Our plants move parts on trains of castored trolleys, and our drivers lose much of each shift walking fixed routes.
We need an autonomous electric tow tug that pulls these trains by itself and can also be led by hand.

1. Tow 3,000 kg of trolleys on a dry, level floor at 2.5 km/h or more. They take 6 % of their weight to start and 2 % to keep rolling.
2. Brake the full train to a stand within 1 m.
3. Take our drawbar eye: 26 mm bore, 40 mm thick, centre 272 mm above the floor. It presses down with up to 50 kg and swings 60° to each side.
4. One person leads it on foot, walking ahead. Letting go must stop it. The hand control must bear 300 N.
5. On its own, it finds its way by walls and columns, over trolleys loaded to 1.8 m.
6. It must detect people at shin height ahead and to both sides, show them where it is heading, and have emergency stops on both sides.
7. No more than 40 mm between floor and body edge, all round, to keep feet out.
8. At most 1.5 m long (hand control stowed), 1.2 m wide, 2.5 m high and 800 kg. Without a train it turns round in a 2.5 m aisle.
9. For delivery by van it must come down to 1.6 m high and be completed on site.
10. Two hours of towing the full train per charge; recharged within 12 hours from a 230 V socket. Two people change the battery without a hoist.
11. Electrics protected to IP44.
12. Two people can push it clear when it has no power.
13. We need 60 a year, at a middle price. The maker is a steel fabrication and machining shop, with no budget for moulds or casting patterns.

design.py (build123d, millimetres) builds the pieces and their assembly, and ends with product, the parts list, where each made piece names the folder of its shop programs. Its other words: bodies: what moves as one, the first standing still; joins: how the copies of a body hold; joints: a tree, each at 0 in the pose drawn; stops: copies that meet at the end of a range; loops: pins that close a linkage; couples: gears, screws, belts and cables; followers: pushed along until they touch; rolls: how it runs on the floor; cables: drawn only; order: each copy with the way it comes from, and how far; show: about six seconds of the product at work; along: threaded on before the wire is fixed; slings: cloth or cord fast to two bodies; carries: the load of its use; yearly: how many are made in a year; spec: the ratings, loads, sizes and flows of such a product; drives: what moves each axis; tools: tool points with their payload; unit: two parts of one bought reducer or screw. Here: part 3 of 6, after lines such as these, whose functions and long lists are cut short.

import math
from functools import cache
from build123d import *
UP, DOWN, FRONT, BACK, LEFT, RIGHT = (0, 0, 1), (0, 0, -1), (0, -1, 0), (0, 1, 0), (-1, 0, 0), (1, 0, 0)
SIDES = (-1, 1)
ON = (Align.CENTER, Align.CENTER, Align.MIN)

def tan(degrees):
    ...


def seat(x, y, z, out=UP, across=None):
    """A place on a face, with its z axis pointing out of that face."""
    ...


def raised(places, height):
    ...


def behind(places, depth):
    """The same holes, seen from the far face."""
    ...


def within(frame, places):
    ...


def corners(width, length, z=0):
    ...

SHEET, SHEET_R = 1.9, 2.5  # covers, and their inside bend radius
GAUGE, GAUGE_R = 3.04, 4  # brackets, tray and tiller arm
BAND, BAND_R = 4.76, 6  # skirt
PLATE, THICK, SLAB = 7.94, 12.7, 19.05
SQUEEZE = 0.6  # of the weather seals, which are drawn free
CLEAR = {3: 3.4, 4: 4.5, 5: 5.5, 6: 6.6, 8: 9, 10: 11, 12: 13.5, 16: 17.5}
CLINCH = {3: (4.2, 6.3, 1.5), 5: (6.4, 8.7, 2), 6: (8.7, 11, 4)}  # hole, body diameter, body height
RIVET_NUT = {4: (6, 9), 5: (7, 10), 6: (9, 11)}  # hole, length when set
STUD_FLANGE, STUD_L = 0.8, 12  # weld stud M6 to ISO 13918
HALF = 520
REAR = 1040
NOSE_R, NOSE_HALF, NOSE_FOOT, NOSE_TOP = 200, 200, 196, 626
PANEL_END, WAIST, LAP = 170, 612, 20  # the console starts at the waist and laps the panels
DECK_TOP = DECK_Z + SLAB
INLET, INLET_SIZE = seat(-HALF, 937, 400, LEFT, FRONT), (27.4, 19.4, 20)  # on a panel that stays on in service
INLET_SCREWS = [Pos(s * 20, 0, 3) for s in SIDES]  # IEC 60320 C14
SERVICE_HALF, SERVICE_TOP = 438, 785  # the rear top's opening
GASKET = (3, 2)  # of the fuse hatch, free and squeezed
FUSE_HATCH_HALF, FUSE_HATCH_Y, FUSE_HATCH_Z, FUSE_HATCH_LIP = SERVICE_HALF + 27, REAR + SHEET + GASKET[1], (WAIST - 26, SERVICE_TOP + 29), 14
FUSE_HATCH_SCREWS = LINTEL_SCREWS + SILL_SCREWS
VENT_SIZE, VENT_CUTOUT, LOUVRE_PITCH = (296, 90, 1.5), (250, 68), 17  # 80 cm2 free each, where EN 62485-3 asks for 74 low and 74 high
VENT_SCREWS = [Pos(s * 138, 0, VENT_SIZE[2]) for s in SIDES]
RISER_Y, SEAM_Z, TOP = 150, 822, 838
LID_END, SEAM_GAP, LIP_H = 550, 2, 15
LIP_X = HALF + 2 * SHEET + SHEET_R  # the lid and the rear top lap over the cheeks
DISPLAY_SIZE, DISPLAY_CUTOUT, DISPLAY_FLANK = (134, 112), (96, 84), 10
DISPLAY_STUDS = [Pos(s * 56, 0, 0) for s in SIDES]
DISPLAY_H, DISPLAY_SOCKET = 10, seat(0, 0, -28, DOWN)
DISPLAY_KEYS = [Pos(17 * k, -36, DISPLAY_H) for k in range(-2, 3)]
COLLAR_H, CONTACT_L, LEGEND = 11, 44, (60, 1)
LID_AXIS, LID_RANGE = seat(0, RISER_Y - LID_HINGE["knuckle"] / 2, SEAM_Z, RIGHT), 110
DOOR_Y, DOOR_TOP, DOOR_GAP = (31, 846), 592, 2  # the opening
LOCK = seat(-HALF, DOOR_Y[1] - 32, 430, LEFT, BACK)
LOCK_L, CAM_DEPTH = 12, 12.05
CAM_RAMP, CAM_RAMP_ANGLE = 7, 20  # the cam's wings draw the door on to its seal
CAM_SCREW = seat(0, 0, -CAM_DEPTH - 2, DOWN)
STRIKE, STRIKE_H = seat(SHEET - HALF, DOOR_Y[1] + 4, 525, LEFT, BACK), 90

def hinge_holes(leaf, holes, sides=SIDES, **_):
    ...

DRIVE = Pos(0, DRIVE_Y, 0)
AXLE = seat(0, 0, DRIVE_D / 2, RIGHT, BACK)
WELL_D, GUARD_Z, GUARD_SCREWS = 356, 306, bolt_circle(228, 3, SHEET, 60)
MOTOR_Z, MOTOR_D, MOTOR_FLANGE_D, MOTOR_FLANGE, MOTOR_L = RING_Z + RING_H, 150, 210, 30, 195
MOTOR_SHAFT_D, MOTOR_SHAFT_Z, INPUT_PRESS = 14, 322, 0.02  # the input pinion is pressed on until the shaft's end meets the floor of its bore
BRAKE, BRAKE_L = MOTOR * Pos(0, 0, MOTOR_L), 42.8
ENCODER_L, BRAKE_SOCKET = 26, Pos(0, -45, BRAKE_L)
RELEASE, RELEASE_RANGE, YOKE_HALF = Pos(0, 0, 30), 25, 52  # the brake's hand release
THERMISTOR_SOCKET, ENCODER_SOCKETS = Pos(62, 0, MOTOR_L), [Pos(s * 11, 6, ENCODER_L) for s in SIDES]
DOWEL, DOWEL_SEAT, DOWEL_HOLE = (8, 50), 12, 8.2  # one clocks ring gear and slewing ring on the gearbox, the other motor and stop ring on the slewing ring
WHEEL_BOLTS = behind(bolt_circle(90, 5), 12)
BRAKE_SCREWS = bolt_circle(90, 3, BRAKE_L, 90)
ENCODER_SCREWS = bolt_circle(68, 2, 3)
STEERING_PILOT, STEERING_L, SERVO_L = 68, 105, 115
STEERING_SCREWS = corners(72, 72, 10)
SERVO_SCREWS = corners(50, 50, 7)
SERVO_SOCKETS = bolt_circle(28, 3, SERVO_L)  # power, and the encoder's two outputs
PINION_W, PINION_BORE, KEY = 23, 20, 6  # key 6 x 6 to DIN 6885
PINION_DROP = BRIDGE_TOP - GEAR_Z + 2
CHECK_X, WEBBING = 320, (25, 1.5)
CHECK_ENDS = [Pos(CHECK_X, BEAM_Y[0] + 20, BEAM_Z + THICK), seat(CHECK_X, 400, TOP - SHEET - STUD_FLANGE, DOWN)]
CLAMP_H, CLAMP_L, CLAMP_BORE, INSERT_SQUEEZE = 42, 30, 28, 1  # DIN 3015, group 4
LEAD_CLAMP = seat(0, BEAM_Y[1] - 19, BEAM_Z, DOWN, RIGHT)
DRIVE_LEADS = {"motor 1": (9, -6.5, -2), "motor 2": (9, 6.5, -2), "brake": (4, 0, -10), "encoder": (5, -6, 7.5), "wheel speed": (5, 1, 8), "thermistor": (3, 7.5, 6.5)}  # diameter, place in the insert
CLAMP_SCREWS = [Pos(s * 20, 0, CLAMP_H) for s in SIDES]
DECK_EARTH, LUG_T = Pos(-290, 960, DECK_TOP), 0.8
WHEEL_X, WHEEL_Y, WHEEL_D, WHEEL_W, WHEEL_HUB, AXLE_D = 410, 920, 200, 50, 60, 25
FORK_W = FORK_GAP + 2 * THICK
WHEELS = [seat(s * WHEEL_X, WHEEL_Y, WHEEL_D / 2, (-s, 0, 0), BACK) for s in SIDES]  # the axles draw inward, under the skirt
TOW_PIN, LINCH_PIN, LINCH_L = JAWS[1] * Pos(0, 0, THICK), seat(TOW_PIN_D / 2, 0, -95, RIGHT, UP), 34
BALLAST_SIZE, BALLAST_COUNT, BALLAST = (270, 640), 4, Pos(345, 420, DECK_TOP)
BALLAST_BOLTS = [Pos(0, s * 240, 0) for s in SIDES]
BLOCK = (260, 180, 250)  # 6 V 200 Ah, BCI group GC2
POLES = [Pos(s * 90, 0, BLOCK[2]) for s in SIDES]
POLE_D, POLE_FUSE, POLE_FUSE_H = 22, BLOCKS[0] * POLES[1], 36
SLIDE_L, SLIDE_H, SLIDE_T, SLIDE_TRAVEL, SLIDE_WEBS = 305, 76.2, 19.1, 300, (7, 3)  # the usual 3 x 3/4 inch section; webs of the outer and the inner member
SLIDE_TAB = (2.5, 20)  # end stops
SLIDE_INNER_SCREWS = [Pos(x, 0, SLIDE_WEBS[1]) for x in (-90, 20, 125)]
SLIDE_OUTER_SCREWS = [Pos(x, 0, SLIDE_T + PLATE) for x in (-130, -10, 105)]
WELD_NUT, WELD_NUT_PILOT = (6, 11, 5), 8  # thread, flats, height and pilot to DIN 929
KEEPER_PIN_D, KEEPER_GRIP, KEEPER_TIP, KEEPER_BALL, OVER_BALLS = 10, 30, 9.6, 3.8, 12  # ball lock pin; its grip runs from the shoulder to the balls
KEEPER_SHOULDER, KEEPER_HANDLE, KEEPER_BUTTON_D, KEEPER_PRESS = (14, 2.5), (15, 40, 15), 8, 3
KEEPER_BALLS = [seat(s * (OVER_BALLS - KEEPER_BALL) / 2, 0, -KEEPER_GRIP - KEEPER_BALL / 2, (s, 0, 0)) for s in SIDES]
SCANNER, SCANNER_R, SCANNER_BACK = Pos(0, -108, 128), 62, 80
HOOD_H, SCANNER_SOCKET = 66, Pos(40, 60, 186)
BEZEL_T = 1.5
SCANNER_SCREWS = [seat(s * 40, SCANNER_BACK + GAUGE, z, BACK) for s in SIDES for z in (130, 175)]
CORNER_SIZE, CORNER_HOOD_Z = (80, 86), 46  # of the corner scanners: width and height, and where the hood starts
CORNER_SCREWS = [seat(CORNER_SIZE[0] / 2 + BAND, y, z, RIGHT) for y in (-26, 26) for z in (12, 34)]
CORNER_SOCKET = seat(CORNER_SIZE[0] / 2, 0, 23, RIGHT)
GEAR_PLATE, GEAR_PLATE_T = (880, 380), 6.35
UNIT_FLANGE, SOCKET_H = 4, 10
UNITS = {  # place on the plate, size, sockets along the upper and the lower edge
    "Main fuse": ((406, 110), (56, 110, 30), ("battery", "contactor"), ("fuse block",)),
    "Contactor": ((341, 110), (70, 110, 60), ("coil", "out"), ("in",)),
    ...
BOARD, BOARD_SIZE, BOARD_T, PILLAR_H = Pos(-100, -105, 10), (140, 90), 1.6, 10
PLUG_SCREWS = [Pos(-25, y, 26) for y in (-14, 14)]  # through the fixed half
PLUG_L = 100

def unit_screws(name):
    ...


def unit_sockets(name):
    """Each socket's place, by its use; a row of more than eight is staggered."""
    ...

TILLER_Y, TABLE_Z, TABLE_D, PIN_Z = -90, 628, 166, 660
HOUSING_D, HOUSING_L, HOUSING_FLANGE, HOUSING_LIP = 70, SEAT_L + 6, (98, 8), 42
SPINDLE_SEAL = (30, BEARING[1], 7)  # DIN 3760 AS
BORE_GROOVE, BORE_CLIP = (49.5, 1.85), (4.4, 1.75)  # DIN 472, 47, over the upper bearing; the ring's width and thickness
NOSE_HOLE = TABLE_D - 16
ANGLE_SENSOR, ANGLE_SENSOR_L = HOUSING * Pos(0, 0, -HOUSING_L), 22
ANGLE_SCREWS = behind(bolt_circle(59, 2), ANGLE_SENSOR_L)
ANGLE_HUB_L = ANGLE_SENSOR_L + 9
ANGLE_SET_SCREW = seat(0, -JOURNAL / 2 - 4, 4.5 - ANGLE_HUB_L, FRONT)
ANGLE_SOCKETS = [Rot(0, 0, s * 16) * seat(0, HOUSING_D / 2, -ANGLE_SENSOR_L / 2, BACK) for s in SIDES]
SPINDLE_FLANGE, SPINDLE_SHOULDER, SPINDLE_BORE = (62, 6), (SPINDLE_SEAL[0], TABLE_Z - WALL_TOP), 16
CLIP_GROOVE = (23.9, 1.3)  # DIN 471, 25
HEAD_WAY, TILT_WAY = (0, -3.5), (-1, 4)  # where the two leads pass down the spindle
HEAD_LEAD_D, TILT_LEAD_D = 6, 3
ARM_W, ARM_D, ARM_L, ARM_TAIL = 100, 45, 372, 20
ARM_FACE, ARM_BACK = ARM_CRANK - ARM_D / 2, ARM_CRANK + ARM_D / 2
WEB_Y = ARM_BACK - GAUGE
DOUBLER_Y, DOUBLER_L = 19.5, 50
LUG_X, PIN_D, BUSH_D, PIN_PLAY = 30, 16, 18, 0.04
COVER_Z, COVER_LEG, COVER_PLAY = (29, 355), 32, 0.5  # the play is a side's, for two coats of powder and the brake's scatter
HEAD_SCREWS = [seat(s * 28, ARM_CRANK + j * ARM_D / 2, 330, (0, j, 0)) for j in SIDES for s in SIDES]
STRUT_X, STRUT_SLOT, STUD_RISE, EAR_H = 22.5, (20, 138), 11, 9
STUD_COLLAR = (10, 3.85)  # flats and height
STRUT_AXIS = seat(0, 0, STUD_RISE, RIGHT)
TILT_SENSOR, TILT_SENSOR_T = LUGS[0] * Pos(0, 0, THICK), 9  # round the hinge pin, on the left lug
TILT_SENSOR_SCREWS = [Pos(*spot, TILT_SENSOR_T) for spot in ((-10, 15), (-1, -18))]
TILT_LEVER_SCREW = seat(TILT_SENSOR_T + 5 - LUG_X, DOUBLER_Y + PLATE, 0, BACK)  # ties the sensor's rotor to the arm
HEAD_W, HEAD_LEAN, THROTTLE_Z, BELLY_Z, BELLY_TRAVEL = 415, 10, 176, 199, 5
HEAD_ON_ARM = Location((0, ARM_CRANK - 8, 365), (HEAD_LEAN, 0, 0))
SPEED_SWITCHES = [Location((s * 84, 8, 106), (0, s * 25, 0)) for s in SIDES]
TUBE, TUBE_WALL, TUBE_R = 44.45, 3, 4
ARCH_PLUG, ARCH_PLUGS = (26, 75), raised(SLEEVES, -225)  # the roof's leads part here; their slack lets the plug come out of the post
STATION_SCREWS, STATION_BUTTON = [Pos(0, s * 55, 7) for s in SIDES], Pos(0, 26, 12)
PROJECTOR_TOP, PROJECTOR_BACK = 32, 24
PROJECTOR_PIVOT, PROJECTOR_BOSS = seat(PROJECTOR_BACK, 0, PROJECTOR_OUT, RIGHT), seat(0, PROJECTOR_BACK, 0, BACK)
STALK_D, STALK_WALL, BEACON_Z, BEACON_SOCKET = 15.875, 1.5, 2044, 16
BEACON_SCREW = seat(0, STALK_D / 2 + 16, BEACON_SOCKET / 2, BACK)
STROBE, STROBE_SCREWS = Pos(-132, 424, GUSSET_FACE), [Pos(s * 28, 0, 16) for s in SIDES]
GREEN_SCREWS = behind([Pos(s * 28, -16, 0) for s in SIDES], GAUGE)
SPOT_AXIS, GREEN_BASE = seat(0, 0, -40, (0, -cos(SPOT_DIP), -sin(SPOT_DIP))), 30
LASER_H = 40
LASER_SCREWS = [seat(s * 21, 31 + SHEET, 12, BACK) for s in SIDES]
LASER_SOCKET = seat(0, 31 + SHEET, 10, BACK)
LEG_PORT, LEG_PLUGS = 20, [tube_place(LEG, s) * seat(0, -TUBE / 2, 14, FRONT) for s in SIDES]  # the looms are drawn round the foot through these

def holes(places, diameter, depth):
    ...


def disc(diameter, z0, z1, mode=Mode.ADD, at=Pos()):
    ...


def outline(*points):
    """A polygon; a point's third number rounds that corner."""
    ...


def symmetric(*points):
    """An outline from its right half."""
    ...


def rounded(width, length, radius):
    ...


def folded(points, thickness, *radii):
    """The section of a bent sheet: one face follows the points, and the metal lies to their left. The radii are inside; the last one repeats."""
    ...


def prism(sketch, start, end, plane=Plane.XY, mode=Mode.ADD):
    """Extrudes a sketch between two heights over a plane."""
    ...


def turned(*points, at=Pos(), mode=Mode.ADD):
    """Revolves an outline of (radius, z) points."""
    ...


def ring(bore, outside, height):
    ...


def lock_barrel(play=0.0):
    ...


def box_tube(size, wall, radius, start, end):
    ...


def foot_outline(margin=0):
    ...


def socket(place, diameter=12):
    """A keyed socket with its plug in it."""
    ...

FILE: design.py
def make_traction_rotor():
    foot, shaft_r = MOTOR_SHAFT_Z - MOTOR_Z, MOTOR_SHAFT_D / 2
    with BuildPart() as rotor:
        turned((0, foot), (shaft_r - 1, foot), (shaft_r, foot + 1), (shaft_r, -8), (8.5, -8), (8.5, 18), (11, 18), (11, 30), (36, 30, 8), (36, 45), (45, 45), (45, 150), (26, 150), (26, 168), (11, 168), (11, 174),
               (8.5, 174), (8.5, MOTOR_L), (shaft_r, MOTOR_L), (shaft_r, MOTOR_L + BRAKE_L + 18), (0, MOTOR_L + BRAKE_L + 18))
        for z, length in ((foot, 28), (MOTOR_L, 70)):  # driving flats
            with Locations((10, 0, z)):
                Box(10, 14, length, align=ON, mode=Mode.SUBTRACT)
    return rotor.part


def make_brake_body():  # coil and armature plate
    with BuildPart() as body:
        turned((17, 7.2), (51, 7.2), (51, 13), (49, 13), (49, 14), (51.5, 14), (51.5, BRAKE_L, 1), (17, BRAKE_L))
        for screw in BRAKE_SCREWS:
            disc(9, -BRAKE_L, 0, at=screw)
        holes(BRAKE_SCREWS, 5.3, BRAKE_L)
        holes(raised(ENCODER_SCREWS, BRAKE_L - 3), 4, 10)
        socket(BRAKE_SOCKET, 8)
        for side in SIDES:  # pivots of the hand release
            disc(6, YOKE_HALF - 3, YOKE_HALF + 4, at=RELEASE * seat(0, 0, 0, (side, 0, 0)))
    return body.part


def make_release_lever():  # reached under the lid: pulled up past centre, it holds the armature off, and the dead tug can be pushed
    reach = YOKE_HALF + 10
    with BuildPart() as lever:
        prism(folded([(-YOKE_HALF, -8), (-YOKE_HALF, reach), (YOKE_HALF, reach), (YOKE_HALF, -8)], 3, 42), -7, 7)
        turned((0, reach + 1), (4, reach + 1), (4, 92), (10, 92, 3), (10, 118, 6), (0, 118), at=seat(0, 0, 0, BACK))
        disc(6.1, -reach, reach, Mode.SUBTRACT, seat(0, 0, 0, RIGHT))
    return lever.part


def flatted_hub(*points):
    with BuildPart() as hub:
        turned(*points)
        with Locations((6.5, 0, points[0][1])):
            Box(3, 12, points[-1][1] - points[0][1], align=ON)
    return hub.part


def make_brake_disc():
    return flatted_hub((7, 0.1), (38, 0.1), (38, 7.1), (15, 7.1), (15, 20), (7, 20))


def make_encoder_hub():
    return flatted_hub((7, 2), (11, 2), (11, 10), (24, 10), (24, 12), (11, 12), (11, 18), (7, 18))


def make_traction_encoder():
    with BuildPart() as case:
        turned((11.2, 0), (39, 0), (39, 3), (29, 3), (29, ENCODER_L, 3), (0, ENCODER_L), (0, 20), (25, 20), (25, 8), (11.2, 8))
        holes(ENCODER_SCREWS, CLEAR[4], 3)
        for place in ENCODER_SOCKETS:
            socket(place)
    return case.part


# ================================================================ bought: steering gear motor and sensors
def make_steering_gearbox():
    with BuildPart() as case:
        prism(rounded(90, 90, 8), 0, 10)
        disc(STEERING_PILOT - 0.05, -4, 0)
        disc(80, 10, STEERING_L)
        turned((0, -4), (12.55, -4), (12.55, 40), (32, 40), (32, 90), (25, 90), (25, STEERING_L), (0, STEERING_L), mode=Mode.SUBTRACT)
        holes(STEERING_SCREWS, CLEAR[6], 10)
        holes(raised(SERVO_SCREWS, STEERING_L - 7), 4, 12)
    return case.part


def make_steering_output():  # planet carrier and shaft
    with BuildPart() as shaft:
        turned((0, 0.5), (PINION_BORE / 2 - 0.5, 0.5), (PINION_BORE / 2, 1), (PINION_BORE / 2, PINION_W), (12.5, PINION_W), (12.5, PINION_DROP + 40.1), (31, PINION_DROP + 40.1),
               (31, PINION_DROP + 89.9), (7, PINION_DROP + 89.9), (7, PINION_DROP + 55), (0, PINION_DROP + 55))
        disc(6, 0, 17, Mode.SUBTRACT)
        add(make_pinion_key(), mode=Mode.SUBTRACT)
    return shaft.part


def make_pinion_key():
    with BuildPart() as key:
        prism(Pos(0, PINION_W / 2) * rounded(KEY, 20, KEY / 2 - 0.01), PINION_BORE / 2 - 3.5, PINION_BORE / 2 - 3.5 + KEY, Plane.YZ)
    return key.part


def make_dowel():
    with BuildPart() as dowel:
        disc(DOWEL[0], 0, DOWEL[1])
        chamfer(dowel.edges().filter_by(GeomType.CIRCLE), 0.8)
    return dowel.part


def make_steering_sun():
    with BuildPart() as sun:
        turned((0, -48), (6.8, -48), (6.8, -14.9), (12, -14.9), (12, -4), (4, -4), (4, -24), (0, -24))
        with Locations((4, 0, -24)):
            Box(2, 6, 20, align=ON)
    return sun.part


def make_steering_stator():  # with the absolute encoder's cap
    with BuildPart() as stator:
        prism(rounded(60, 60, 4), 0, 7)
        turned((4.1, -3), (24.98, -3), (24.98, 0), (29, 0), (29, 85), (27, 85), (27, SERVO_L, 4), (0, SERVO_L), (0, 101), (4.1, 101), (4.1, 72), (15.5, 72), (15.5, 18), (4.1, 18))
        holes(SERVO_SCREWS, CLEAR[4], 7)
        for place in SERVO_SOCKETS:
            socket(place)
    return stator.part


def make_steering_rotor():
    with BuildPart() as rotor:
        turned((0, -23), (4, -23), (4, 18.2), (15, 18.2), (15, 71.8), (4, 71.8), (4, 100), (0, 100))
        with Locations((4, 0, -24)):
            Box(2, 8, 21, align=ON, mode=Mode.SUBTRACT)
    return rotor.part


def make_centre_sensor():
    with BuildPart() as sensor:
        disc(12, -35, 10)
    return sensor.part


def make_angle_sensor():
    with BuildPart() as case:
        turned((17, 0), (HOUSING_D / 2, 0), (HOUSING_D / 2, -ANGLE_SENSOR_L, 1), (17, -ANGLE_SENSOR_L), (17, -16), (24, -16), (24, -10), (17, -10))
        holes(ANGLE_SCREWS, CLEAR[4], ANGLE_SENSOR_L)
        for place in ANGLE_SOCKETS:
            socket(place)
    return case.part


def make_angle_ring():
    with BuildPart() as hub:
        turned((12.52, -2), (16.8, -2), (16.8, -10.3), (23.5, -10.3), (23.5, -15.7), (16.8, -15.7), (16.8, -ANGLE_HUB_L), (12.52, -ANGLE_HUB_L))
        holes(raised([ANGLE_SET_SCREW], 1), 4, 6)
    return hub.part


def make_tilt_sensor():
    with BuildPart() as case:
        disc(34, 0, TILT_SENSOR_T)
        for screw in TILT_SENSOR_SCREWS:
            disc(8, -TILT_SENSOR_T, 0, at=screw)
        holes(TILT_SENSOR_SCREWS, CLEAR[3], TILT_SENSOR_T)
        disc(21.2, 0, TILT_SENSOR_T, Mode.SUBTRACT)
        disc(28.4, 2.6, 6.4, Mode.SUBTRACT)
    return case.part

def make_tilt_rotor():  # its lever lies on the arm's doubler
    screw = TILT_SENSOR.inverse() * TILT_LEVER_SCREW
    low, high = screw.position.Z - 4, screw.position.Z + 4
    with BuildPart() as rotor:
        disc(21, 1, high)
        disc(28, 3, 6)
        prism(outline((0, -4), (DOUBLER_Y, -4), (DOUBLER_Y, 4), (0, 4)), low, high)
        disc(PIN_D + 0.4, 0, high, Mode.SUBTRACT)
        holes([screw], 4, PLATE + 10)
    return rotor.part


def make_detent():
    with BuildPart() as plunger:
        disc(8, -16, 0)
        disc(4.6, -11, 0, Mode.SUBTRACT)
        with Locations((0, 0, -16)):
            Box(8, 1.2, 3, mode=Mode.SUBTRACT)
    return plunger.part


def make_detent_ball():
    with BuildPart() as ball:
        with Locations((0, 0, -0.75)):
            Sphere(2.25)
    return ball.part


def make_hinge_bush():
    with BuildPart() as bush:
        turned((PIN_D / 2, 1), (12, 1), (12, 0), (BUSH_D / 2, 0), (BUSH_D / 2, -10.4), (BUSH_D / 2 - 0.2, -11), (PIN_D / 2, -11))
    return bush.part


def make_circlip():
    with BuildPart() as clip:
        add(ring(CLIP_GROOVE[0], 30, 1.2))
        with Locations((0, -14, 0)):
            Box(4.2, 10, 3, mode=Mode.SUBTRACT)
    return clip.part


def make_bore_circlip():
    width, thickness = BORE_CLIP
    with BuildPart() as clip:
        add(ring(BORE_GROOVE[0] - 2 * width, BORE_GROOVE[0], thickness))
        with Locations((0, (width - BORE_GROOVE[0]) / 2, 0)):
            Box(12, 10, 4, mode=Mode.SUBTRACT)
    return clip.part


# ================================================================ bought: linch pin and rear wheels
def make_linch_pin():  # without its sprung ball
    with BuildPart() as pin:
        turned((0, -LINCH_L), (3, -LINCH_L, 1), (3, 0), (6, 0), (6, 14), (11, 14, 1), (11, 19, 2), (0, 19))
    return pin.part


def make_wheel_centre():
    with BuildPart() as centre:
        disc(178, -WHEEL_W / 2, WHEEL_W / 2)
        for side in SIDES:
            turned((31, side * 3.4), (82, side * 3.4), (82, side * 30), (31, side * 30), mode=Mode.SUBTRACT)
        with PolarLocations(56, 6):
            Box(54, 5.5, 35)
        disc(62, 0.5 - WHEEL_HUB / 2, WHEEL_HUB / 2 - 0.5)
        disc(48, -WHEEL_HUB, WHEEL_HUB, Mode.SUBTRACT)
        holes([seat(0, 0, s * WHEEL_HUB / 2, (0, 0, s)) for s in SIDES], 52, 15.5)
    return centre.part


def make_wheel_tread():
    with BuildPart() as tread:
        turned((89, -WHEEL_W / 2), (WHEEL_D / 2, -WHEEL_W / 2, 3), (WHEEL_D / 2, WHEEL_W / 2, 3), (89, WHEEL_W / 2))
    return tread.part


def make_wheel_bearings():  # two ball bearings and their spacer tube as one piece
    with BuildPart() as bearings:
        disc(AXLE_D + 7, -WHEEL_HUB / 2, WHEEL_HUB / 2)
        with Locations(*((0, 0, s * (WHEEL_HUB / 2 - 8.1)) for s in SIDES)):
            Cylinder(26, 14.6)
        disc(AXLE_D, -WHEEL_HUB, WHEEL_HUB, Mode.SUBTRACT)
    return bearings.part


# ================================================================ bought: tiller head and gas strut
SPINE = ((0, 84, 54), (30, 88, 58), (90, 88, 64), (150, 86, 62), (BELLY_Z - BELLY_TRAVEL, 82, 58))  # height, width, depth
WING = ((20, 36, 146, 54), (46, 36, 138, 52), (68, 38, 118, 48), (90, 43, 106, 44), (106, 52, 99, 38), (112, 62, 92, 28))  # x, from, to, depth
GRIP = ((30, 43, 27, 19), (70, 43, 27, 18), (110, 45, 25, 17), (148, 53, 21, 16), (178, 76, 16, 15), (HEAD_W / 2 - 15, 110, 15, 15),
        (175, 141, 15, 15), (135, 160, 15, 15), (100, 171, 15, 15), (79, THROTTLE_Z, 15, 15))  # x, z, half width, half depth


def head_half():
    """The right wing and loop grip."""
    path = Edge.make_spline([Vector(x, 0, z) for x, z, *_ in GRIP], tangents=[Vector(RIGHT), Vector(LEFT)])
    with BuildPart() as half:
        for x, low, high, depth in WING:
            with BuildSketch(Plane.YZ.offset(x)):
                with Locations((0, (low + high) / 2)):
                    RectangleRounded(depth, high - low, 9)
        loft()
        for x, z, wide, deep in GRIP:
            with BuildSketch(Plane((x, 0, z), x_dir=BACK, z_dir=path.tangent_at(Vector(x, 0, z)))):
                RectangleRounded(2 * deep, 2 * wide, 14)
        loft()
    return half.part


@cache
def make_tiller_head():
    half = head_half()
    local = HEAD_ON_ARM.inverse()
    with BuildPart() as head:
        for z, width, depth in SPINE:
            with BuildSketch(Plane.XY.offset(z)):
                RectangleRounded(width, depth, 8)
        loft()
        add([half, half.mirror(Plane.YZ)])
        prism(rounded(60, 36, 4), SPINE[-1][0], BELLY_Z + 22)  # guides the belly button
        prism(rounded(66, 42, 4), BELLY_Z + 18, BELLY_Z + 22)
        prism(symmetric((41, ARM_FACE + SHEET, 3), (41, WEB_Y, 3)), 312, ARM_L + 6, Plane(local))  # tang in the arm
        holes(within(local, HEAD_SCREWS), 6, 19)
        disc(10.2, -50, 50, Mode.SUBTRACT, seat(0, 0, THROTTLE_Z, RIGHT))
        add([make_horn_button(), *(place * make_speed_switch() for place in SPEED_SWITCHES)], mode=Mode.SUBTRACT)
    return head.part


def make_throttle():
    """Both butterflies on their shaft, about the x axis."""
    paddles = ((0, ((14, 45, 72, 30), (32, 47, 74, 16), (42, 50, 87, 12), (50, 54, 90, 10), (56, 60, 86, 6))),
               (80, ((14, 48, 76, 26), (26, 56, 88, 14), (36, 60, 90, 10), (42, 66, 86, 6))),
               (165, ((14, 46, 76, 26), (26, 48, 76, 16), (33, 54, 72, 8))))  # angle; then height, from, to, thickness
    with BuildPart() as throttle:
        turned((0, 0), (5, 0), (5, 44), (22, 44, 3), (19, 78, 3), (0, 78), at=seat(0, 0, 0, RIGHT))
        for angle, rows in paddles:
            for height, inner, outer, thickness in rows:
                with BuildSketch(Plane(Rot(angle, 0, 0)).offset(height)):
                    with Locations(((inner + outer) / 2, 0)):
                        RectangleRounded(outer - inner, thickness, min(thickness / 2 - 0.5, 6))
            loft()
        mirror(about=Plane.YZ)
    return throttle.part


def make_belly_button():
    with BuildPart() as button:
        prism(symmetric((30, 0), (30, 34, 30), (16, 58, 14)), -39, 39, Plane.YZ)
        fillet([edge for edge in button.edges() if abs(edge.center().X) > 38 and edge.center().Z > 1], 5)
        for y, z in ((30.4, 12), (30.4, 24), (28.2, 37), (21.8, 48.6)):  # grip grooves
            for side in SIDES:
                disc(2.4, -32, 32, Mode.SUBTRACT, seat(0, side * y, z, RIGHT))
        prism(rounded(60.4, 36.4, 4), 0, 18, mode=Mode.SUBTRACT)
        prism(rounded(66.4, 42.4, 4), 18, 22.5 + BELLY_TRAVEL, mode=Mode.SUBTRACT)
    return button.part


def make_horn_button():
    with BuildPart() as button:
        prism(Pos(0, 161) * rounded(87, 25, 4), 20, 33, Plane.XZ)
        fillet(button.faces().sort_by(Axis.Y)[0].edges(), 2.5)
    return button.part


def make_speed_switch():
    with BuildPart() as rocker:
        Box(40, 22, 14)
        fillet(rocker.edges(), 3)
    return rocker.part


def ball_socket():
    disc(16, STUD_RISE - 3, STUD_RISE + 7)
    disc(10, 6.4, 20, at=STRUT_AXIS)
    with Locations((0, 0, STUD_RISE)):
        Sphere(5.1, mode=Mode.SUBTRACT)


def make_ball_stud():
    flats, height = STUD_COLLAR
    with BuildPart() as stud:
        prism(hexagon(flats), 0, height)
        turned((0, height), (4, height), (2, STUD_RISE), (0, STUD_RISE))  # cone neck
        disc(6, -14, 0)
        with Locations((0, 0, STUD_RISE)):
            Sphere(5)
    return stud.part


def make_strut_tube():
    with BuildPart() as tube:
        turned((0, 20), (9, 20, 3), (9, 130, 2), (4.1, 130), (4.1, 26), (0, 26), at=STRUT_AXIS)
        ball_socket()
    return tube.part


def make_strut_rod():
    with BuildPart() as rod:
        disc(8, 20, 117, at=STRUT_AXIS)
        ball_socket()
    return rod.part


def make_cable_saddle():
    with BuildPart() as saddle:
        prism(rounded(14, 14, 2), -SHEET - 24, -SHEET)
        disc(5, -SHEET - 11, 0, Mode.SUBTRACT)
        disc(8, -8, 8, Mode.SUBTRACT, seat(0, 0, -SHEET - 18, BACK))
    return saddle.part


# ================================================================ bought: hinges, lock, buttons and display
def hinge_leaf(side, length, width, leaf, knuckle, screw, holes):
    """One leaf; the one at -x carries the pin and three of the five knuckles."""
    pin = seat(0, 0, knuckle / 2, BACK)
    with BuildPart() as part:
        prism(outline((0, -length / 2), (side * width / 2, -length / 2, 3), (side * width / 2, length / 2, 3), (0, length / 2)), 0, leaf)
        disc(knuckle, -length / 2, length / 2, at=pin)
        with Locations(*((0, (k - 2) * length / 5, 0) for k in range(side < 0, 5, 2))):
            Box(knuckle + 1, length / 5 + 0.2, 2 * knuckle, mode=Mode.SUBTRACT)
        disc(knuckle / 2 + 0.1 * (side > 0), -length / 2, length / 2, Mode.ADD if side < 0 else Mode.SUBTRACT, pin)
        with Locations(*hinge_holes(leaf, holes, (side,))):
            CounterSinkHole(CLEAR[screw] / 2, 1.12 * screw, counter_sink_angle=90)
    return part.part


def make_lock_barrel():
    with BuildPart() as barrel:
        prism(lock_barrel(), -LOCK_L, 0)
        turned((0, 0), (12, 0), (11, 2.5), (0, 2.5))
        disc(13.1, -LOCK_L, 3, Mode.SUBTRACT)
        disc(16.1, 1, 3, Mode.SUBTRACT)
    return barrel.part


def make_lock_plug():
    with BuildPart() as plug:
        turned((0, 2.5), (8, 2.5), (8, 1.05), (6.5, 1.05), (6.5, -CAM_DEPTH), (0, -CAM_DEPTH))
        prism(rounded(8, 8, 1), -CAM_DEPTH - 1.9, -CAM_DEPTH)
        holes([CAM_SCREW], 5, 8)
        with Locations((0, 0, 2.5)):
            Box(1.6, 8, 10, mode=Mode.SUBTRACT)
    return plug.part


def make_lock_cam():
    tip_z = -SHEET - CAM_RAMP * tan(CAM_RAMP_ANGLE)
    with BuildPart() as cam:
        prism(folded([(44, -SHEET), (28, -SHEET), (15, -CAM_DEPTH), (-9, -CAM_DEPTH)], 2, 2), -8, 8, Plane.XZ)
        prism(folded([(8 + CAM_RAMP, tip_z), (8, -SHEET), (-8, -SHEET), (-8 - CAM_RAMP, tip_z)], 2, 2), 31, 44, Plane.YZ)
        prism(rounded(8, 8, 1), -CAM_DEPTH - 2, -CAM_DEPTH, mode=Mode.SUBTRACT)
    return cam.part


def make_check_strap():  # hangs in a loop, and is taut when the lid has swung past upright
    (width, thickness), (beam, lid), loop_r = WEBBING, (end.position for end in CHECK_ENDS), 35
    taut = ((LID_AXIS * Rot(0, 0, LID_RANGE) * LID_AXIS.inverse() * CHECK_ENDS[1]).position - beam).length
    low = (lid.Z + beam.Z + beam.Y - lid.Y - taut - (4 - math.pi) * loop_r) / 2
    line = [(lid.Y - 15, lid.Z - thickness), (lid.Y + 20, lid.Z - thickness), (lid.Y + 20, low), (beam.Y - 30, low), (beam.Y - 30, beam.Z), (beam.Y + 15, beam.Z)]
    with BuildPart() as strap:
        prism(folded(line, thickness, 3, loop_r, loop_r, 3), CHECK_X - width / 2, CHECK_X + width / 2, Plane.YZ)
        holes(raised(CHECK_ENDS, thickness), CLEAR[6], thickness)
    return strap.part


def make_weld_stud(flange):
    with BuildPart() as stud:
        disc(flange, -STUD_FLANGE, 0)
        disc(6, 0, STUD_L)
    return stud.part


def make_button_collar():
    with BuildPart() as collar:
        turned((0, -16), (11, -16), (11, 0), (14.75, 0), (14.75, COLLAR_H, 2), (10, COLLAR_H), (10, 2), (0, 2))
    return collar.part


def make_push_button():  # its contacts are in its body
    with BuildPart() as body:
        add(make_button_collar())
        disc(19.5, -SHEET - CONTACT_L, -16)
    return body.part


def thin_nut(thread, flats, height):
    with BuildPart() as nut:
        prism(hexagon(flats), 0, height)
        disc(thread, 0, height, Mode.SUBTRACT)
    return nut.part


def make_contact_block():  # on its ring nut
    with BuildPart() as block:
        disc(29, -16, 0)
        prism(rounded(22, 38, 2), -CONTACT_L, -16)
        disc(22, -16, 0, Mode.SUBTRACT)
    return block.part


def mushroom(diameter, height):
    with BuildPart() as head:
        turned((0, 2), (10, 2), (10, height * 0.55), (diameter / 2, height * 0.55, 1), (diameter / 2, height - 2, 4), (0, height))
    return head.part


def button_cap(height):
    with BuildPart() as cap:
        turned((0, 2), (10, 2), (10, height, 2), (0, height))
    return cap.part


def make_switch_key():
    with BuildPart() as key:
        add(button_cap(COLLAR_H + 1))
        prism(Pos(0, 24) * rounded(22, 26, 6), -2, 2, Plane.YZ)
        prism(outline((-6, 34), (-8, 26), (-44, 3, 2), (-49, 10, 2)), -7, 7, Plane.YZ)  # fob
    return key.part


def display_front():
    width, height = DISPLAY_SIZE
    with BuildPart() as front:
        prism(symmetric((0, -height / 2 - 2, 200), (width / 2 - 6, 2 - height / 2, 16), (width / 2 + 1, 0, 150), (width / 2 - 6, height / 2 - 2, 16)), 0, DISPLAY_H)
        chamfer(front.faces().sort_by(Axis.Z)[-1].edges(), 4)
    return front.part


def make_display_shell():  # the dark rear shell shows at both sides of the bezel
    half, height = DISPLAY_SIZE[0] / 2 - DISPLAY_FLANK, DISPLAY_SIZE[1]
    with BuildPart() as shell:
        add(display_front())
        prism(symmetric((half - 22, -height), (half + 4, 0, 150), (half - 22, height)), 1, DISPLAY_H, mode=Mode.SUBTRACT)
        prism(rounded(DISPLAY_CUTOUT[0] - 1, DISPLAY_CUTOUT[1] - 1, 5), 0, 1, mode=Mode.SUBTRACT)
        for stud in DISPLAY_STUDS:
            disc(4, -10, 0, at=stud)
    return shell.part


def make_display():
    with BuildPart() as bezel:
        add(display_front())
        prism(rounded(DISPLAY_CUTOUT[0] - 1, DISPLAY_CUTOUT[1] - 1, 5), -28, 0)
        socket(DISPLAY_SOCKET)
        add([make_display_shell(), make_display_screen(), *(place * make_display_key() for place in DISPLAY_KEYS)], mode=Mode.SUBTRACT)
    return bezel.part


def make_display_screen():
    with BuildPart() as screen:
        prism(Pos(0, 8) * rounded(68, 54, 2), DISPLAY_H - 2, DISPLAY_H)
    return screen.part


def make_display_key():
    with BuildPart() as key:
        prism(rounded(13, 10, 3), -2, 1)
    return key.part


def make_mains_inlet():
    with BuildPart() as inlet:
        prism(rounded(50, 23, 6), 0, 3)
        prism(rounded(*INLET_SIZE[:2], 2), -INLET_SIZE[2], 0)
        prism(symmetric((12, -8), (12, 3), (7, 8)), -13, 3, mode=Mode.SUBTRACT)
        with Locations((-7, -2, -13), (7, -2, -13), (0, 2, -13)):
            Box(2, 4, 12, align=ON)
        holes(INLET_SCREWS, CLEAR[3], 3)
    return inlet.part


def make_inlet_boot():  # stretched by 5 % over the mains terminals
    (width, height, depth), wall, grip = INLET_SIZE, 3, 0.5
    with BuildPart() as boot:
        prism(rounded(width + 2 * wall, height + 2 * wall, 2 + wall), -depth - 18, -6)
        prism(rounded(width - 2 * grip, height - 2 * grip, 2 - grip), -depth - 16, -6, mode=Mode.SUBTRACT)
        disc(15, -depth - 18, -depth, Mode.SUBTRACT)
    return boot.part


# ================================================================ bought: vents and weather seals
def make_vent():  # without its mesh
    (length, height, plate), half = VENT_SIZE, VENT_CUTOUT[0] / 2
    with BuildPart() as vent:
        prism(rounded(length, height, 5), 0, plate)
        for k in range(4):
            sill = (k - 2) * LOUVRE_PITCH + 1
            prism(outline((sill, plate), (sill + 16, plate), (sill, plate + 9)), -half - 1, half + 1, Plane.YZ)
            prism(outline((sill, 0), (sill + 14, 0), (sill + 14, plate), (sill, plate + 8)), -half, half, Plane.YZ, Mode.SUBTRACT)
        holes(VENT_SCREWS, CLEAR[5], plate)
    return vent.part


def make_hinge_seal():  # stuck behind the riser; its nose fills the seam under the lid
    back, low, high = RISER_Y + SHEET, SEAM_Z - SEAM_GAP / 2, SEAM_Z + SEAM_GAP / 2 + SQUEEZE
    with BuildPart() as seal:
        prism(outline((RISER_Y + 0.2, low), (back, low), (back, low - 3), (back + 1.5, low - 3), (back + 1.5, high), (RISER_Y + 0.2, high)), -HALF, HALF, Plane.YZ)
    return seal.part


def make_lid_seal():  # stuck on the lid's rear edge; its lip presses on the rear top
    lip = LID_END + SEAM_GAP + 8
    with BuildPart() as seal:
        prism(outline((LID_END - 12, TOP), (lip, TOP), (lip, TOP - SQUEEZE), (lip + 4, TOP - SQUEEZE), (lip + 4, TOP + 2, 1), (LID_END - 12, TOP + 2, 1)), -LIP_X, LIP_X, Plane.YZ)
    return seal.part


def make_door_seal():  # stuck behind the opening's sides and top; the sill stays open as a drain
    def opening(margin):
        return outline((DOOR_Y[0] - margin, DECK_TOP), (DOOR_Y[1] + margin, DECK_TOP), (DOOR_Y[1] + margin, DOOR_TOP + margin, 2), (DOOR_Y[0] - margin, DOOR_TOP + margin, 2))

    inside = SHEET - HALF
    with BuildPart() as seal:
        prism(opening(0), 0.2 - HALF, inside, Plane.YZ)
        prism(opening(5), inside, inside + 4, Plane.YZ)
        prism(opening(-DOOR_GAP - SQUEEZE), -HALF, inside + 4, Plane.YZ, Mode.SUBTRACT)
        with Locations((inside, DOOR_Y[1], LOCK.position.Z - 45)):  # its back is trimmed off at the cam and the strike
            Box(5, 20, STRIKE.position.Z + STRIKE_H / 2 - LOCK.position.Z + 46, align=(Align.MIN, Align.CENTER, Align.MIN), mode=Mode.SUBTRACT)
    return seal.part


def make_foot_seal():  # a bead over the gap round an arch foot
    with BuildPart() as bead:
        prism(foot_outline(1), 0, SHEET)
        prism(foot_outline(5), SHEET, SHEET + 1)
        prism(foot_outline(-4), 0, SHEET + 1, mode=Mode.SUBTRACT)
    return bead.part


def make_post_seal():  # round a post's joint
    with BuildPart() as band:
        box_tube(TUBE + 1.6, 0.8, TUBE_R + 0.8, -4, 4)
    return band.part


def make_turntable_seal():  # on the edge of the nose top's hole; its lip leans outward and wipes the turntable's underside
    edge, top = NOSE_HOLE / 2, NOSE_TOP - TABLE_Z
    under = top - SHEET
    with BuildPart() as seal:
        turned((edge - 2, under - 1.5), (edge + 4, under - 1.5), (edge + 4, under), (edge, under), (edge, top), (edge + 6, top), (edge + 6, top + 0.6), (edge + 1.5, top + 0.6),
               (edge + 7, -0.2), (edge + 7, SQUEEZE), (edge - 2, top + 0.8))
    return seal.part


def make_spindle_seal():  # drawn as it sits, air side on z = 0 and greased between its lips
    (shaft, bore), width = (diameter / 2 for diameter in SPINDLE_SEAL[:2]), SPINDLE_SEAL[2]
    with BuildPart() as seal:
        turned((bore - 0.6, 0), (bore, 0.7), (bore, width - 0.7), (bore - 0.6, width), (bore - 2.4, width), (bore - 2.4, 2), (shaft + 2.6, 2), (shaft + 2.6, width - 0.4),
               (shaft + 1.6, width - 0.4), (shaft, 5), (shaft + 1.4, 1.6), (shaft, 0.7), (shaft, 0.3), (shaft + 1.5, 0))
    return seal.part


def make_hatch_gasket():  # stuck round the inside of the fuse hatch and drawn free
    foot, top = WAIST - LAP - 1, SERVICE_TOP + LAP
    with BuildPart() as gasket:
        prism(symmetric((FUSE_HATCH_HALF - 3, foot, 2), (FUSE_HATCH_HALF - 3, top, 2)), -FUSE_HATCH_Y, GASKET[0] - FUSE_HATCH_Y, Plane.XZ)
        prism(symmetric((FUSE_HATCH_HALF - 3 - LAP, foot + LAP), (FUSE_HATCH_HALF - 3 - LAP, top - LAP)), -FUSE_HATCH_Y, -REAR, Plane.XZ, Mode.SUBTRACT)
        holes(FUSE_HATCH_SCREWS, CLEAR[6], SHEET + GASKET[0])
    return gasket.part


def make_spindle_grommet():  # shuts the hollow spindle round its two leads
    with BuildPart() as bung:
        disc(SPINDLE_BORE + SQUEEZE, -10, 0)
        disc(SPINDLE_BORE + 8, 0, 2)
        for spot, diameter in ((HEAD_WAY, HEAD_LEAD_D), (TILT_WAY, TILT_LEAD_D)):
            holes([Pos(*spot, 2)], diameter, 12)
    return bung.part


# ================================================================ bought: scanner, laser and lamps
def make_scanner_body():
    with BuildPart() as body:
        prism(symmetric((SCANNER_R, -SCANNER_R, SCANNER_R - 0.5), (SCANNER_R, SCANNER_BACK, 6)), HOOD_H, 186)
        add([make_scanner_display(), make_scanner_bezel()], mode=Mode.SUBTRACT)
        holes(SCANNER_SCREWS, 6, GAUGE + 12)
        socket(SCANNER_SOCKET)
    return body.part


def make_scanner_display():
    with BuildPart() as window:
        disc(2 * SCANNER_R + 1, 150, 179)
        with Locations((0, 0, 150)):
            Box(104, SCANNER_R + 1, 29, align=(Align.CENTER, Align.MAX, Align.MIN), mode=Mode.INTERSECT)
        disc(2 * SCANNER_R - 8, 150, 179, Mode.SUBTRACT)
        add(make_scanner_bezel(), mode=Mode.SUBTRACT)
    return window.part


def make_scanner_bezel():
    with BuildPart() as bezel:
        prism(symmetric((0, 127, 90), (59, 152, 6), (59, 181, 2)), 0, 2 * SCANNER_R, Plane.XZ)
        prism(symmetric((0, 139, 85), (49, 157, 4), (49, 175, 2)), 0, 2 * SCANNER_R, Plane.XZ, Mode.SUBTRACT)
        add(ring(2 * SCANNER_R, 2 * (SCANNER_R + BEZEL_T), 186), mode=Mode.INTERSECT)
    return bezel.part


def make_screw_head():  # of a bought unit's own screw
    with BuildPart() as head:
        turned((0, 0), (3, 0), (3, 1.8, 1.2), (0, 1.8))
        prism(hexagon(2), 0.6, 2, mode=Mode.SUBTRACT)
    return head.part


def make_scanner_hood():  # the scan plane lies halfway up, in the gap over the skirt
    with BuildPart() as hood:
        turned((0, 0), (46, 0, 4), (56, HOOD_H - 8), (60, HOOD_H - 8), (60, HOOD_H), (0, HOOD_H))
    return hood.part


def make_corner_scanner_body():
    width = CORNER_SIZE[0]
    with BuildPart() as body:
        prism(rounded(width, width, 10), 0, CORNER_HOOD_Z)
        holes(CORNER_SCREWS, 5, BAND + 10)
        socket(CORNER_SOCKET)
    return body.part


def make_corner_scanner_hood():  # the scan plane lies halfway up
    top = CORNER_SIZE[1]
    with BuildPart() as hood:
        turned((0, CORNER_HOOD_Z), (35, CORNER_HOOD_Z), (37, top - 4), (37, top), (0, top))
    return hood.part


def make_deck_gland():  # takes a corner scanner's lead up through the deck
    with BuildPart() as gland:
        prism(hexagon(15), 0, 14)
        disc(12, -8, 0)
        disc(5, -8, 14, Mode.SUBTRACT)
    return gland.part


def make_laser_base():
    with BuildPart() as base:
        prism(symmetric((31, -31, 26), (31, 31, 3)), 0, LASER_H)
        fillet(base.faces().sort_by(Axis.Z)[0].edges(), 2)
        holes(LASER_SCREWS, 4, SHEET + 10)
        socket(LASER_SOCKET * Pos(0, 0, -SHEET))
    return base.part


def make_laser_head():
    with BuildPart() as head:
        turned((0, LASER_H), (27, LASER_H), (29, LASER_H + 40), (30, LASER_H + 40), (30, LASER_H + 45, 3), (0, LASER_H + 46))
    return head.part


def make_beacon_base():
    with BuildPart() as base:
        turned((STALK_D / 2 + 0.05, 0), (24, 0, 3), (27, 39), (0, 39), (0, BEACON_SOCKET), (STALK_D / 2 + 0.05, BEACON_SOCKET))
        holes(raised([BEACON_SCREW], 2), 5, 19)
    return base.part


def lens(foot_d, top_d, foot, top):
    with BuildPart() as dome:
        turned((0, foot), (foot_d / 2, foot), (top_d / 2, top, 7), (0, top))
    return dome.part


def make_green_lamp_base():
    with BuildPart() as base:
        prism(rounded(90, 80, 24), 0, GREEN_BASE)
        holes(GREEN_SCREWS, 4, GAUGE + 12)
    return base.part


def make_spot_body():
    with BuildPart() as body:
        turned((0, -18), (34, -18, 10), (45, 20), (45, 58), (40, 58), (40, 52), (0, 52), at=SPOT_AXIS)
        disc(22, -24, 0)
        disc(8, 0, 14)
    return body.part


def make_spot_lens():
    with BuildPart() as glass:
        turned((0, 52), (40, 52), (40, 57), (22, 65, 50), (0, 65), at=SPOT_AXIS)
    return glass.part


def make_clear_lamp():
    with BuildPart() as lamp:
        prism(rounded(74, 42, 20), 0, 16)
        fillet(lamp.faces().sort_by(Axis.Z)[-1].edges(), 3)
        with Locations(*corners(22, 15, 13)):
            Sphere(7)
        holes(STROBE_SCREWS, CLEAR[3], 16)
    return lamp.part


def grommet(hole, wall):
    seat_r, lip = hole / 2, 1.5
    with BuildPart() as part:
        turned((seat_r - 2, lip, 1), (seat_r + 2, lip, 1), (seat_r + 2, 0), (seat_r, 0), (seat_r, -wall), (1.12 * seat_r, -wall), (seat_r - 0.3, -wall - lip), (seat_r - 2, -wall - lip, 1))
    return part.part


def make_leg_plug():
    seat_r = LEG_PORT / 2
    with BuildPart() as cap:
        turned((0, 3.5), (seat_r + 3, 2, 1.5), (seat_r + 3, 0), (seat_r, 0), (seat_r, -TUBE_WALL), (seat_r + 1, -TUBE_WALL), (seat_r - 0.3, -TUBE_WALL - 1.5), (seat_r - 2, -TUBE_WALL - 1.5),
               (seat_r - 2, 0), (0, 0))
    return cap.part


def rivet_nut(size):  # upset behind the tube's wall; its thin sunk head is left out
    hole, length = RIVET_NUT[size]
    with BuildPart() as nut:
        disc(hole, 0, length)
        disc(hole + 2, TUBE_WALL, TUBE_WALL + 1.2)
        disc(size, 0, length, Mode.SUBTRACT)
    return nut.part


def make_cover_nut():  # a rivet nut whose thin head fills the play between cover and arm
    hole, length = RIVET_NUT[6]
    with BuildPart() as nut:
        turned((0, -COVER_PLAY), (hole / 2, -COVER_PLAY), (hole / 2 + 1, 0), (hole / 2, 0), (hole / 2, length), (0, length))
        disc(hole + 2, SHEET, SHEET + 1.2)
        disc(6, -COVER_PLAY, length, Mode.SUBTRACT)
    return nut.part


def make_antenna():
    with BuildPart() as puck:
        turned((0, -10), (6, -10), (6, 0), (22, 0), (21, 26, 6), (0, 26))
    return puck.part


def make_projector():
    with BuildPart() as body:
        turned((0, -19), (20, -19), (20, 24, 4), (5, 24), (5, PROJECTOR_TOP), (0, PROJECTOR_TOP))
        disc(16, 0, PROJECTOR_BACK - GAUGE, at=seat(0, 0, 0, BACK))
        holes([PROJECTOR_BOSS], 6, 14)
    return body.part


def make_projector_lens():
    with BuildPart() as glass:
        turned((0, -24), (18, -24, 2), (18, -19), (0, -19))
    return glass.part


def make_stop_station():
    with BuildPart() as station:
        prism(rounded(40, 128, 5), 0, STATION_BUTTON.position.Z)
        disc(26, 0, 6, at=STATION_BUTTON)
        disc(20, 2, 6, Mode.SUBTRACT, STATION_BUTTON)
        disc(18, 0, 14, at=Pos(0, -28))  # reset key
        holes(STATION_SCREWS, CLEAR[4], 7)
        holes(raised(STATION_SCREWS, 5), 8.5, 5)
    return station.part


# ================================================================ bought: battery and controllers
def make_battery():
    with BuildPart() as block:
        Box(*BLOCK, align=ON)
        chamfer(block.edges().group_by(Axis.Z)[0], 4)
        for pole in POLES:
            socket(pole, POLE_D)
    return block.part


def make_pole_fuse():  # with its cover and pole clamp as one piece
    with BuildPart() as fuse:
        prism(rounded(34, 34, 5), 0, POLE_FUSE_H)
        chamfer(fuse.edges().group_by(Axis.Z)[-1], 2)
        disc(POLE_D, 0, SOCKET_H, Mode.SUBTRACT)
    return fuse.part


def make_tray_nut():
    with BuildPart() as nut:
        add(thin_nut(*WELD_NUT))
        add(Pos(0, 0, -0.75) * ring(WELD_NUT[0], WELD_NUT_PILOT - 0.1, 0.75))
    return nut.part


def make_slide_outer():  # with its middle member and balls as one piece
    half, web = SLIDE_H / 2, SLIDE_T - SLIDE_WEBS[0]
    with BuildPart() as member:
        prism(symmetric((half, SLIDE_T, 3), (half, 1.5, 2), (22.1, 1.5), (22.1, 4.9), (25.1, 4.9), (25.1, web)), -SLIDE_L / 2, SLIDE_L / 2, Plane.YZ)
        prism(Pos((SLIDE_TAB[0] - SLIDE_L) / 2, 0) * rounded(*SLIDE_TAB, 0.5), web - 3.5, web)
        holes(SLIDE_OUTER_SCREWS, 6, PLATE + SLIDE_WEBS[0])
        holes(raised(SLIDE_INNER_SCREWS, SLIDE_T), 14, SLIDE_T)  # for the inner member's screws
    return member.part


def make_slide_inner():
    top = SLIDE_T - SLIDE_WEBS[0] - 0.1
    with BuildPart() as member:
        prism(symmetric((22, 0, 1), (22, 5), (25, 5), (25, top), (19, top), (19, SLIDE_WEBS[1])), -SLIDE_L / 2, SLIDE_L / 2, Plane.YZ)
        prism(Pos((SLIDE_L - SLIDE_TAB[0]) / 2, 0) * rounded(*SLIDE_TAB, 0.5), SLIDE_WEBS[1], top - 1.5)
        prism(Pos(12 - SLIDE_L / 2, 0) * rounded(40, 20, 4), SLIDE_WEBS[1], 8)  # lever that frees its lock at full travel
        holes(SLIDE_INNER_SCREWS, CLEAR[5], SLIDE_WEBS[1])
    return member.part


def make_keeper_pin():  # drawn locked; without the sprung spindle that holds its balls out
    with BuildPart() as pin:
        disc(KEEPER_PIN_D, -KEEPER_GRIP - KEEPER_TIP, KEEPER_SHOULDER[1] + KEEPER_HANDLE[2] / 2)
        chamfer(pin.edges().sort_by(Axis.Z)[0], 1.5)
        disc(KEEPER_SHOULDER[0], 0, KEEPER_SHOULDER[1])
        disc(KEEPER_BALL + 0.1, -KEEPER_PIN_D, KEEPER_PIN_D, Mode.SUBTRACT, KEEPER_BALLS[0])
    return pin.part


def make_keeper_ball():
    with BuildPart() as ball:
        Sphere(KEEPER_BALL / 2)
    return ball.part


def make_keeper_handle():
    (width, length, height), foot = KEEPER_HANDLE, KEEPER_SHOULDER[1]
    with BuildPart() as handle:
        prism(rounded(width, length, 7), foot, foot + height)
        fillet(handle.faces().filter_by(Axis.Z).edges(), 1.5)
        disc(KEEPER_PIN_D, foot, foot + height / 2, Mode.SUBTRACT)
        holes([Pos(0, 0, foot + height)], KEEPER_BUTTON_D, KEEPER_PRESS + 2.2)
    return handle.part


def make_keeper_button():  # pressed, it lets the balls in
    top = KEEPER_SHOULDER[1] + KEEPER_HANDLE[2]
    with BuildPart() as button:
        turned((0, top - 2), (KEEPER_BUTTON_D / 2, top - 2), (KEEPER_BUTTON_D / 2, top + 4, 0.6), (0, top + 4))
    return button.part


def make_battery_plug():  # both halves as one piece
    with BuildPart() as plug:
        prism(rounded(PLUG_L, 55, 3), 0, 26)
        holes(PLUG_SCREWS, CLEAR[6], 26)
    return plug.part


def make_arch_plug():  # both halves as one piece
    diameter, length = ARCH_PLUG
    with BuildPart() as plug:
        disc(diameter - 4, 0, length)
        disc(diameter, length / 2 - 10, length / 2 + 10)
    return plug.part


def make_plug_foam():  # keeps the plug from rattling in the post
    diameter, length = ARCH_PLUG
    size = TUBE - 2 * TUBE_WALL + 2 * SQUEEZE
    with BuildPart() as foam:
        prism(rounded(size, size, 19), length / 2 - 10, length / 2 + 10)
        disc(diameter, 0, length, Mode.SUBTRACT)
    return foam.part


def control_unit(name):
    width, height, depth = UNITS[name][1]
    with BuildPart() as unit:
        prism(rounded(width, height, 4), 0, UNIT_FLANGE)
        prism(rounded(width, height - 30, 4), UNIT_FLANGE, depth)
        chamfer(unit.faces().sort_by(Axis.Z)[-1].edges(), 2)
        for place in unit_sockets(name).values():
            socket(place, 14)
        if height > 130:
            with Locations((0, 0, depth)), GridLocations(10, 0, int(width / 10) - 2, 1):
                Box(5, height - 84, 16, mode=Mode.SUBTRACT)  # cooling fins
        holes(unit_screws(name), CLEAR[4], UNIT_FLANGE)
    return unit.part


def make_inlet_cap():
    with BuildPart() as cap:
        prism(symmetric((12.2, -8.2), (12.2, 3.1), (7.1, 8.2)), -0.5, 3)
        prism(rounded(30, 23, 4), 3, 5)
    return cap.part


def make_earth_lug():
    with BuildPart() as lug:
        prism(Pos(4, 0) * rounded(19, 11, 5), 0, LUG_T)
        disc(4.5, 10, 20, at=seat(0, 0, 2.5, RIGHT))
        disc(6.4, 0, LUG_T, Mode.SUBTRACT)
    return lug.part


def make_edge_trim():  # the cables lie over it
    half = GEAR_PLATE[0] / 2 - 15
    with BuildPart() as trim:
        prism(Pos(-4, -GEAR_PLATE_T / 2) * rounded(12, GEAR_PLATE_T + 4, 1.5), -half, half, Plane.YZ)
        Box(2 * half, 12, GEAR_PLATE_T, align=(Align.CENTER, Align.MAX, Align.MAX), mode=Mode.SUBTRACT)
    return trim.part


def make_lead_clamp():  # both halves as one piece
    with BuildPart() as clamp:
        prism(rounded(58, CLAMP_L, 3), 0, CLAMP_H)
        disc(CLAMP_BORE, -CLAMP_L / 2, CLAMP_L / 2, Mode.SUBTRACT, seat(0, 0, CLAMP_H / 2, BACK))
        holes(CLAMP_SCREWS, CLEAR[6], CLAMP_H)
    return clamp.part

def make_clamp_insert():  # drawn free: the clamp squeezes it on to each lead; without the slits that take the leads in
    with BuildPart() as insert:
        disc(CLAMP_BORE + INSERT_SQUEEZE, -CLAMP_L / 2, CLAMP_L / 2)
        for diameter, x, y in DRIVE_LEADS.values():
            holes([Pos(x, y, CLAMP_L / 2)], diameter, CLAMP_L)
    return insert.part


def make_board_pillar():
    with BuildPart() as pillar:
        prism(hexagon(5.5), -PILLAR_H, 0)
        disc(3, -PILLAR_H - 6, -PILLAR_H)
        disc(3, -7, 0, Mode.SUBTRACT)
    return pillar.part


# ================================================================ fasteners
CAP_HEAD = {3: (5.5, 2.5), 4: (7, 3), 5: (8.5, 4), 6: (10, 5), 8: (13, 6), 10: (16, 8), 12: (18, 10)}  # diameter, key
BUTTON_HEAD = {3: (5.7, 2), 4: (7.6, 2.5), 5: (9.5, 3), 6: (10.5, 4), 8: (14, 5), 10: (17.5, 6)}  # diameter, key
FLATS = {4: 7, 6: 10, 8: 13, 12: 18, 16: 24, 20: 30}
NUT_H = {4: 3.2, 6: 5.2, 8: 6.8, 20: 18}
WASHERS = {"ISO7089": {16: (17, 30, 3), 20: (21, 37, 3)}, "ISO7093": {6: (6.4, 18, 1.6), 8: (8.4, 24, 2)}, "ISO7094": {6: (6.6, 22, 2)}}


def hexagon(flats):
    with BuildSketch() as shape:
        RegularPolygon(flats / 2, 6, major_radius=False)
    return shape.sketch


@cache
def standard(name):
    """A screw, nut or washer by its standard and size."""
    kind, size = name.split()[:2]
    d, length = (*map(int, size[1:].split("x")), 0)[:2]
    if kind in WASHERS:
        return ring(*WASHERS[kind][d])
    with BuildPart() as part:
        if length:
            turned((0, 0), (d / 2, 0), (d / 2, 0.5 - length), (d / 2 - 0.5, -length), (0, -length))
        if kind == "ISO4762":
            disc(CAP_HEAD[d][0], 0, d)
            prism(hexagon(CAP_HEAD[d][1]), d / 2, d, mode=Mode.SUBTRACT)
        elif kind == "ISO7380":
            head, key = BUTTON_HEAD[d]
            turned((0, 0), (head / 2, 0), (head / 2, 0.08 * d), (0.45 * head, 0.22 * d), (0.21 * head + 0.3, 0.55 * d), (0, 0.55 * d))
            prism(hexagon(key), 0.2 * d, d, mode=Mode.SUBTRACT)
        elif kind == "ISO10642":
            turned((0, 0), (1.12 * d, 0), (0, -1.12 * d))
            prism(hexagon(BUTTON_HEAD[d][1]), -0.4 * d, 0, mode=Mode.SUBTRACT)
        elif kind == "ISO4026":
            prism(hexagon(d / 2), -d / 2, 0, mode=Mode.SUBTRACT)
        elif kind == "ISO4017":
            prism(hexagon(FLATS[d]), 0, 0.625 * d)
        elif kind == "CLINCH":
            disc(CLINCH[d][0], -0.9, 0)
            disc(CLINCH[d][1], 0, CLINCH[d][2])
        else:
            prism(hexagon(FLATS[d]), 0, NUT_H[d])
            if kind == "ISO7040":
                disc(0.9 * FLATS[d], 0, NUT_H[d] + 0.3 * d)
        if not length:
            disc(d, -1, 2 * d, Mode.SUBTRACT)
    return part.part


BALLAST_TOP = within(BALLAST * Pos(0, 0, BALLAST_COUNT * SLAB), BALLAST_BOLTS)
AXLE_ENDS = behind(WHEELS, FORK_W / 2)
FASTENERS = {  # zinc plated; screws without a lock nut go in with medium threadlocker
    "Wheel bolt": ("ISO4017 M12x25", within(DRIVE * AXLE, WHEEL_BOLTS)),
    "Guard screw": ("ISO7380 M5x8", within(DRIVE, raised(GUARD_SCREWS, GUARD_Z))),
    "Clamp screw": ("ISO4762 M6x50", within(LEAD_CLAMP, CLAMP_SCREWS)),
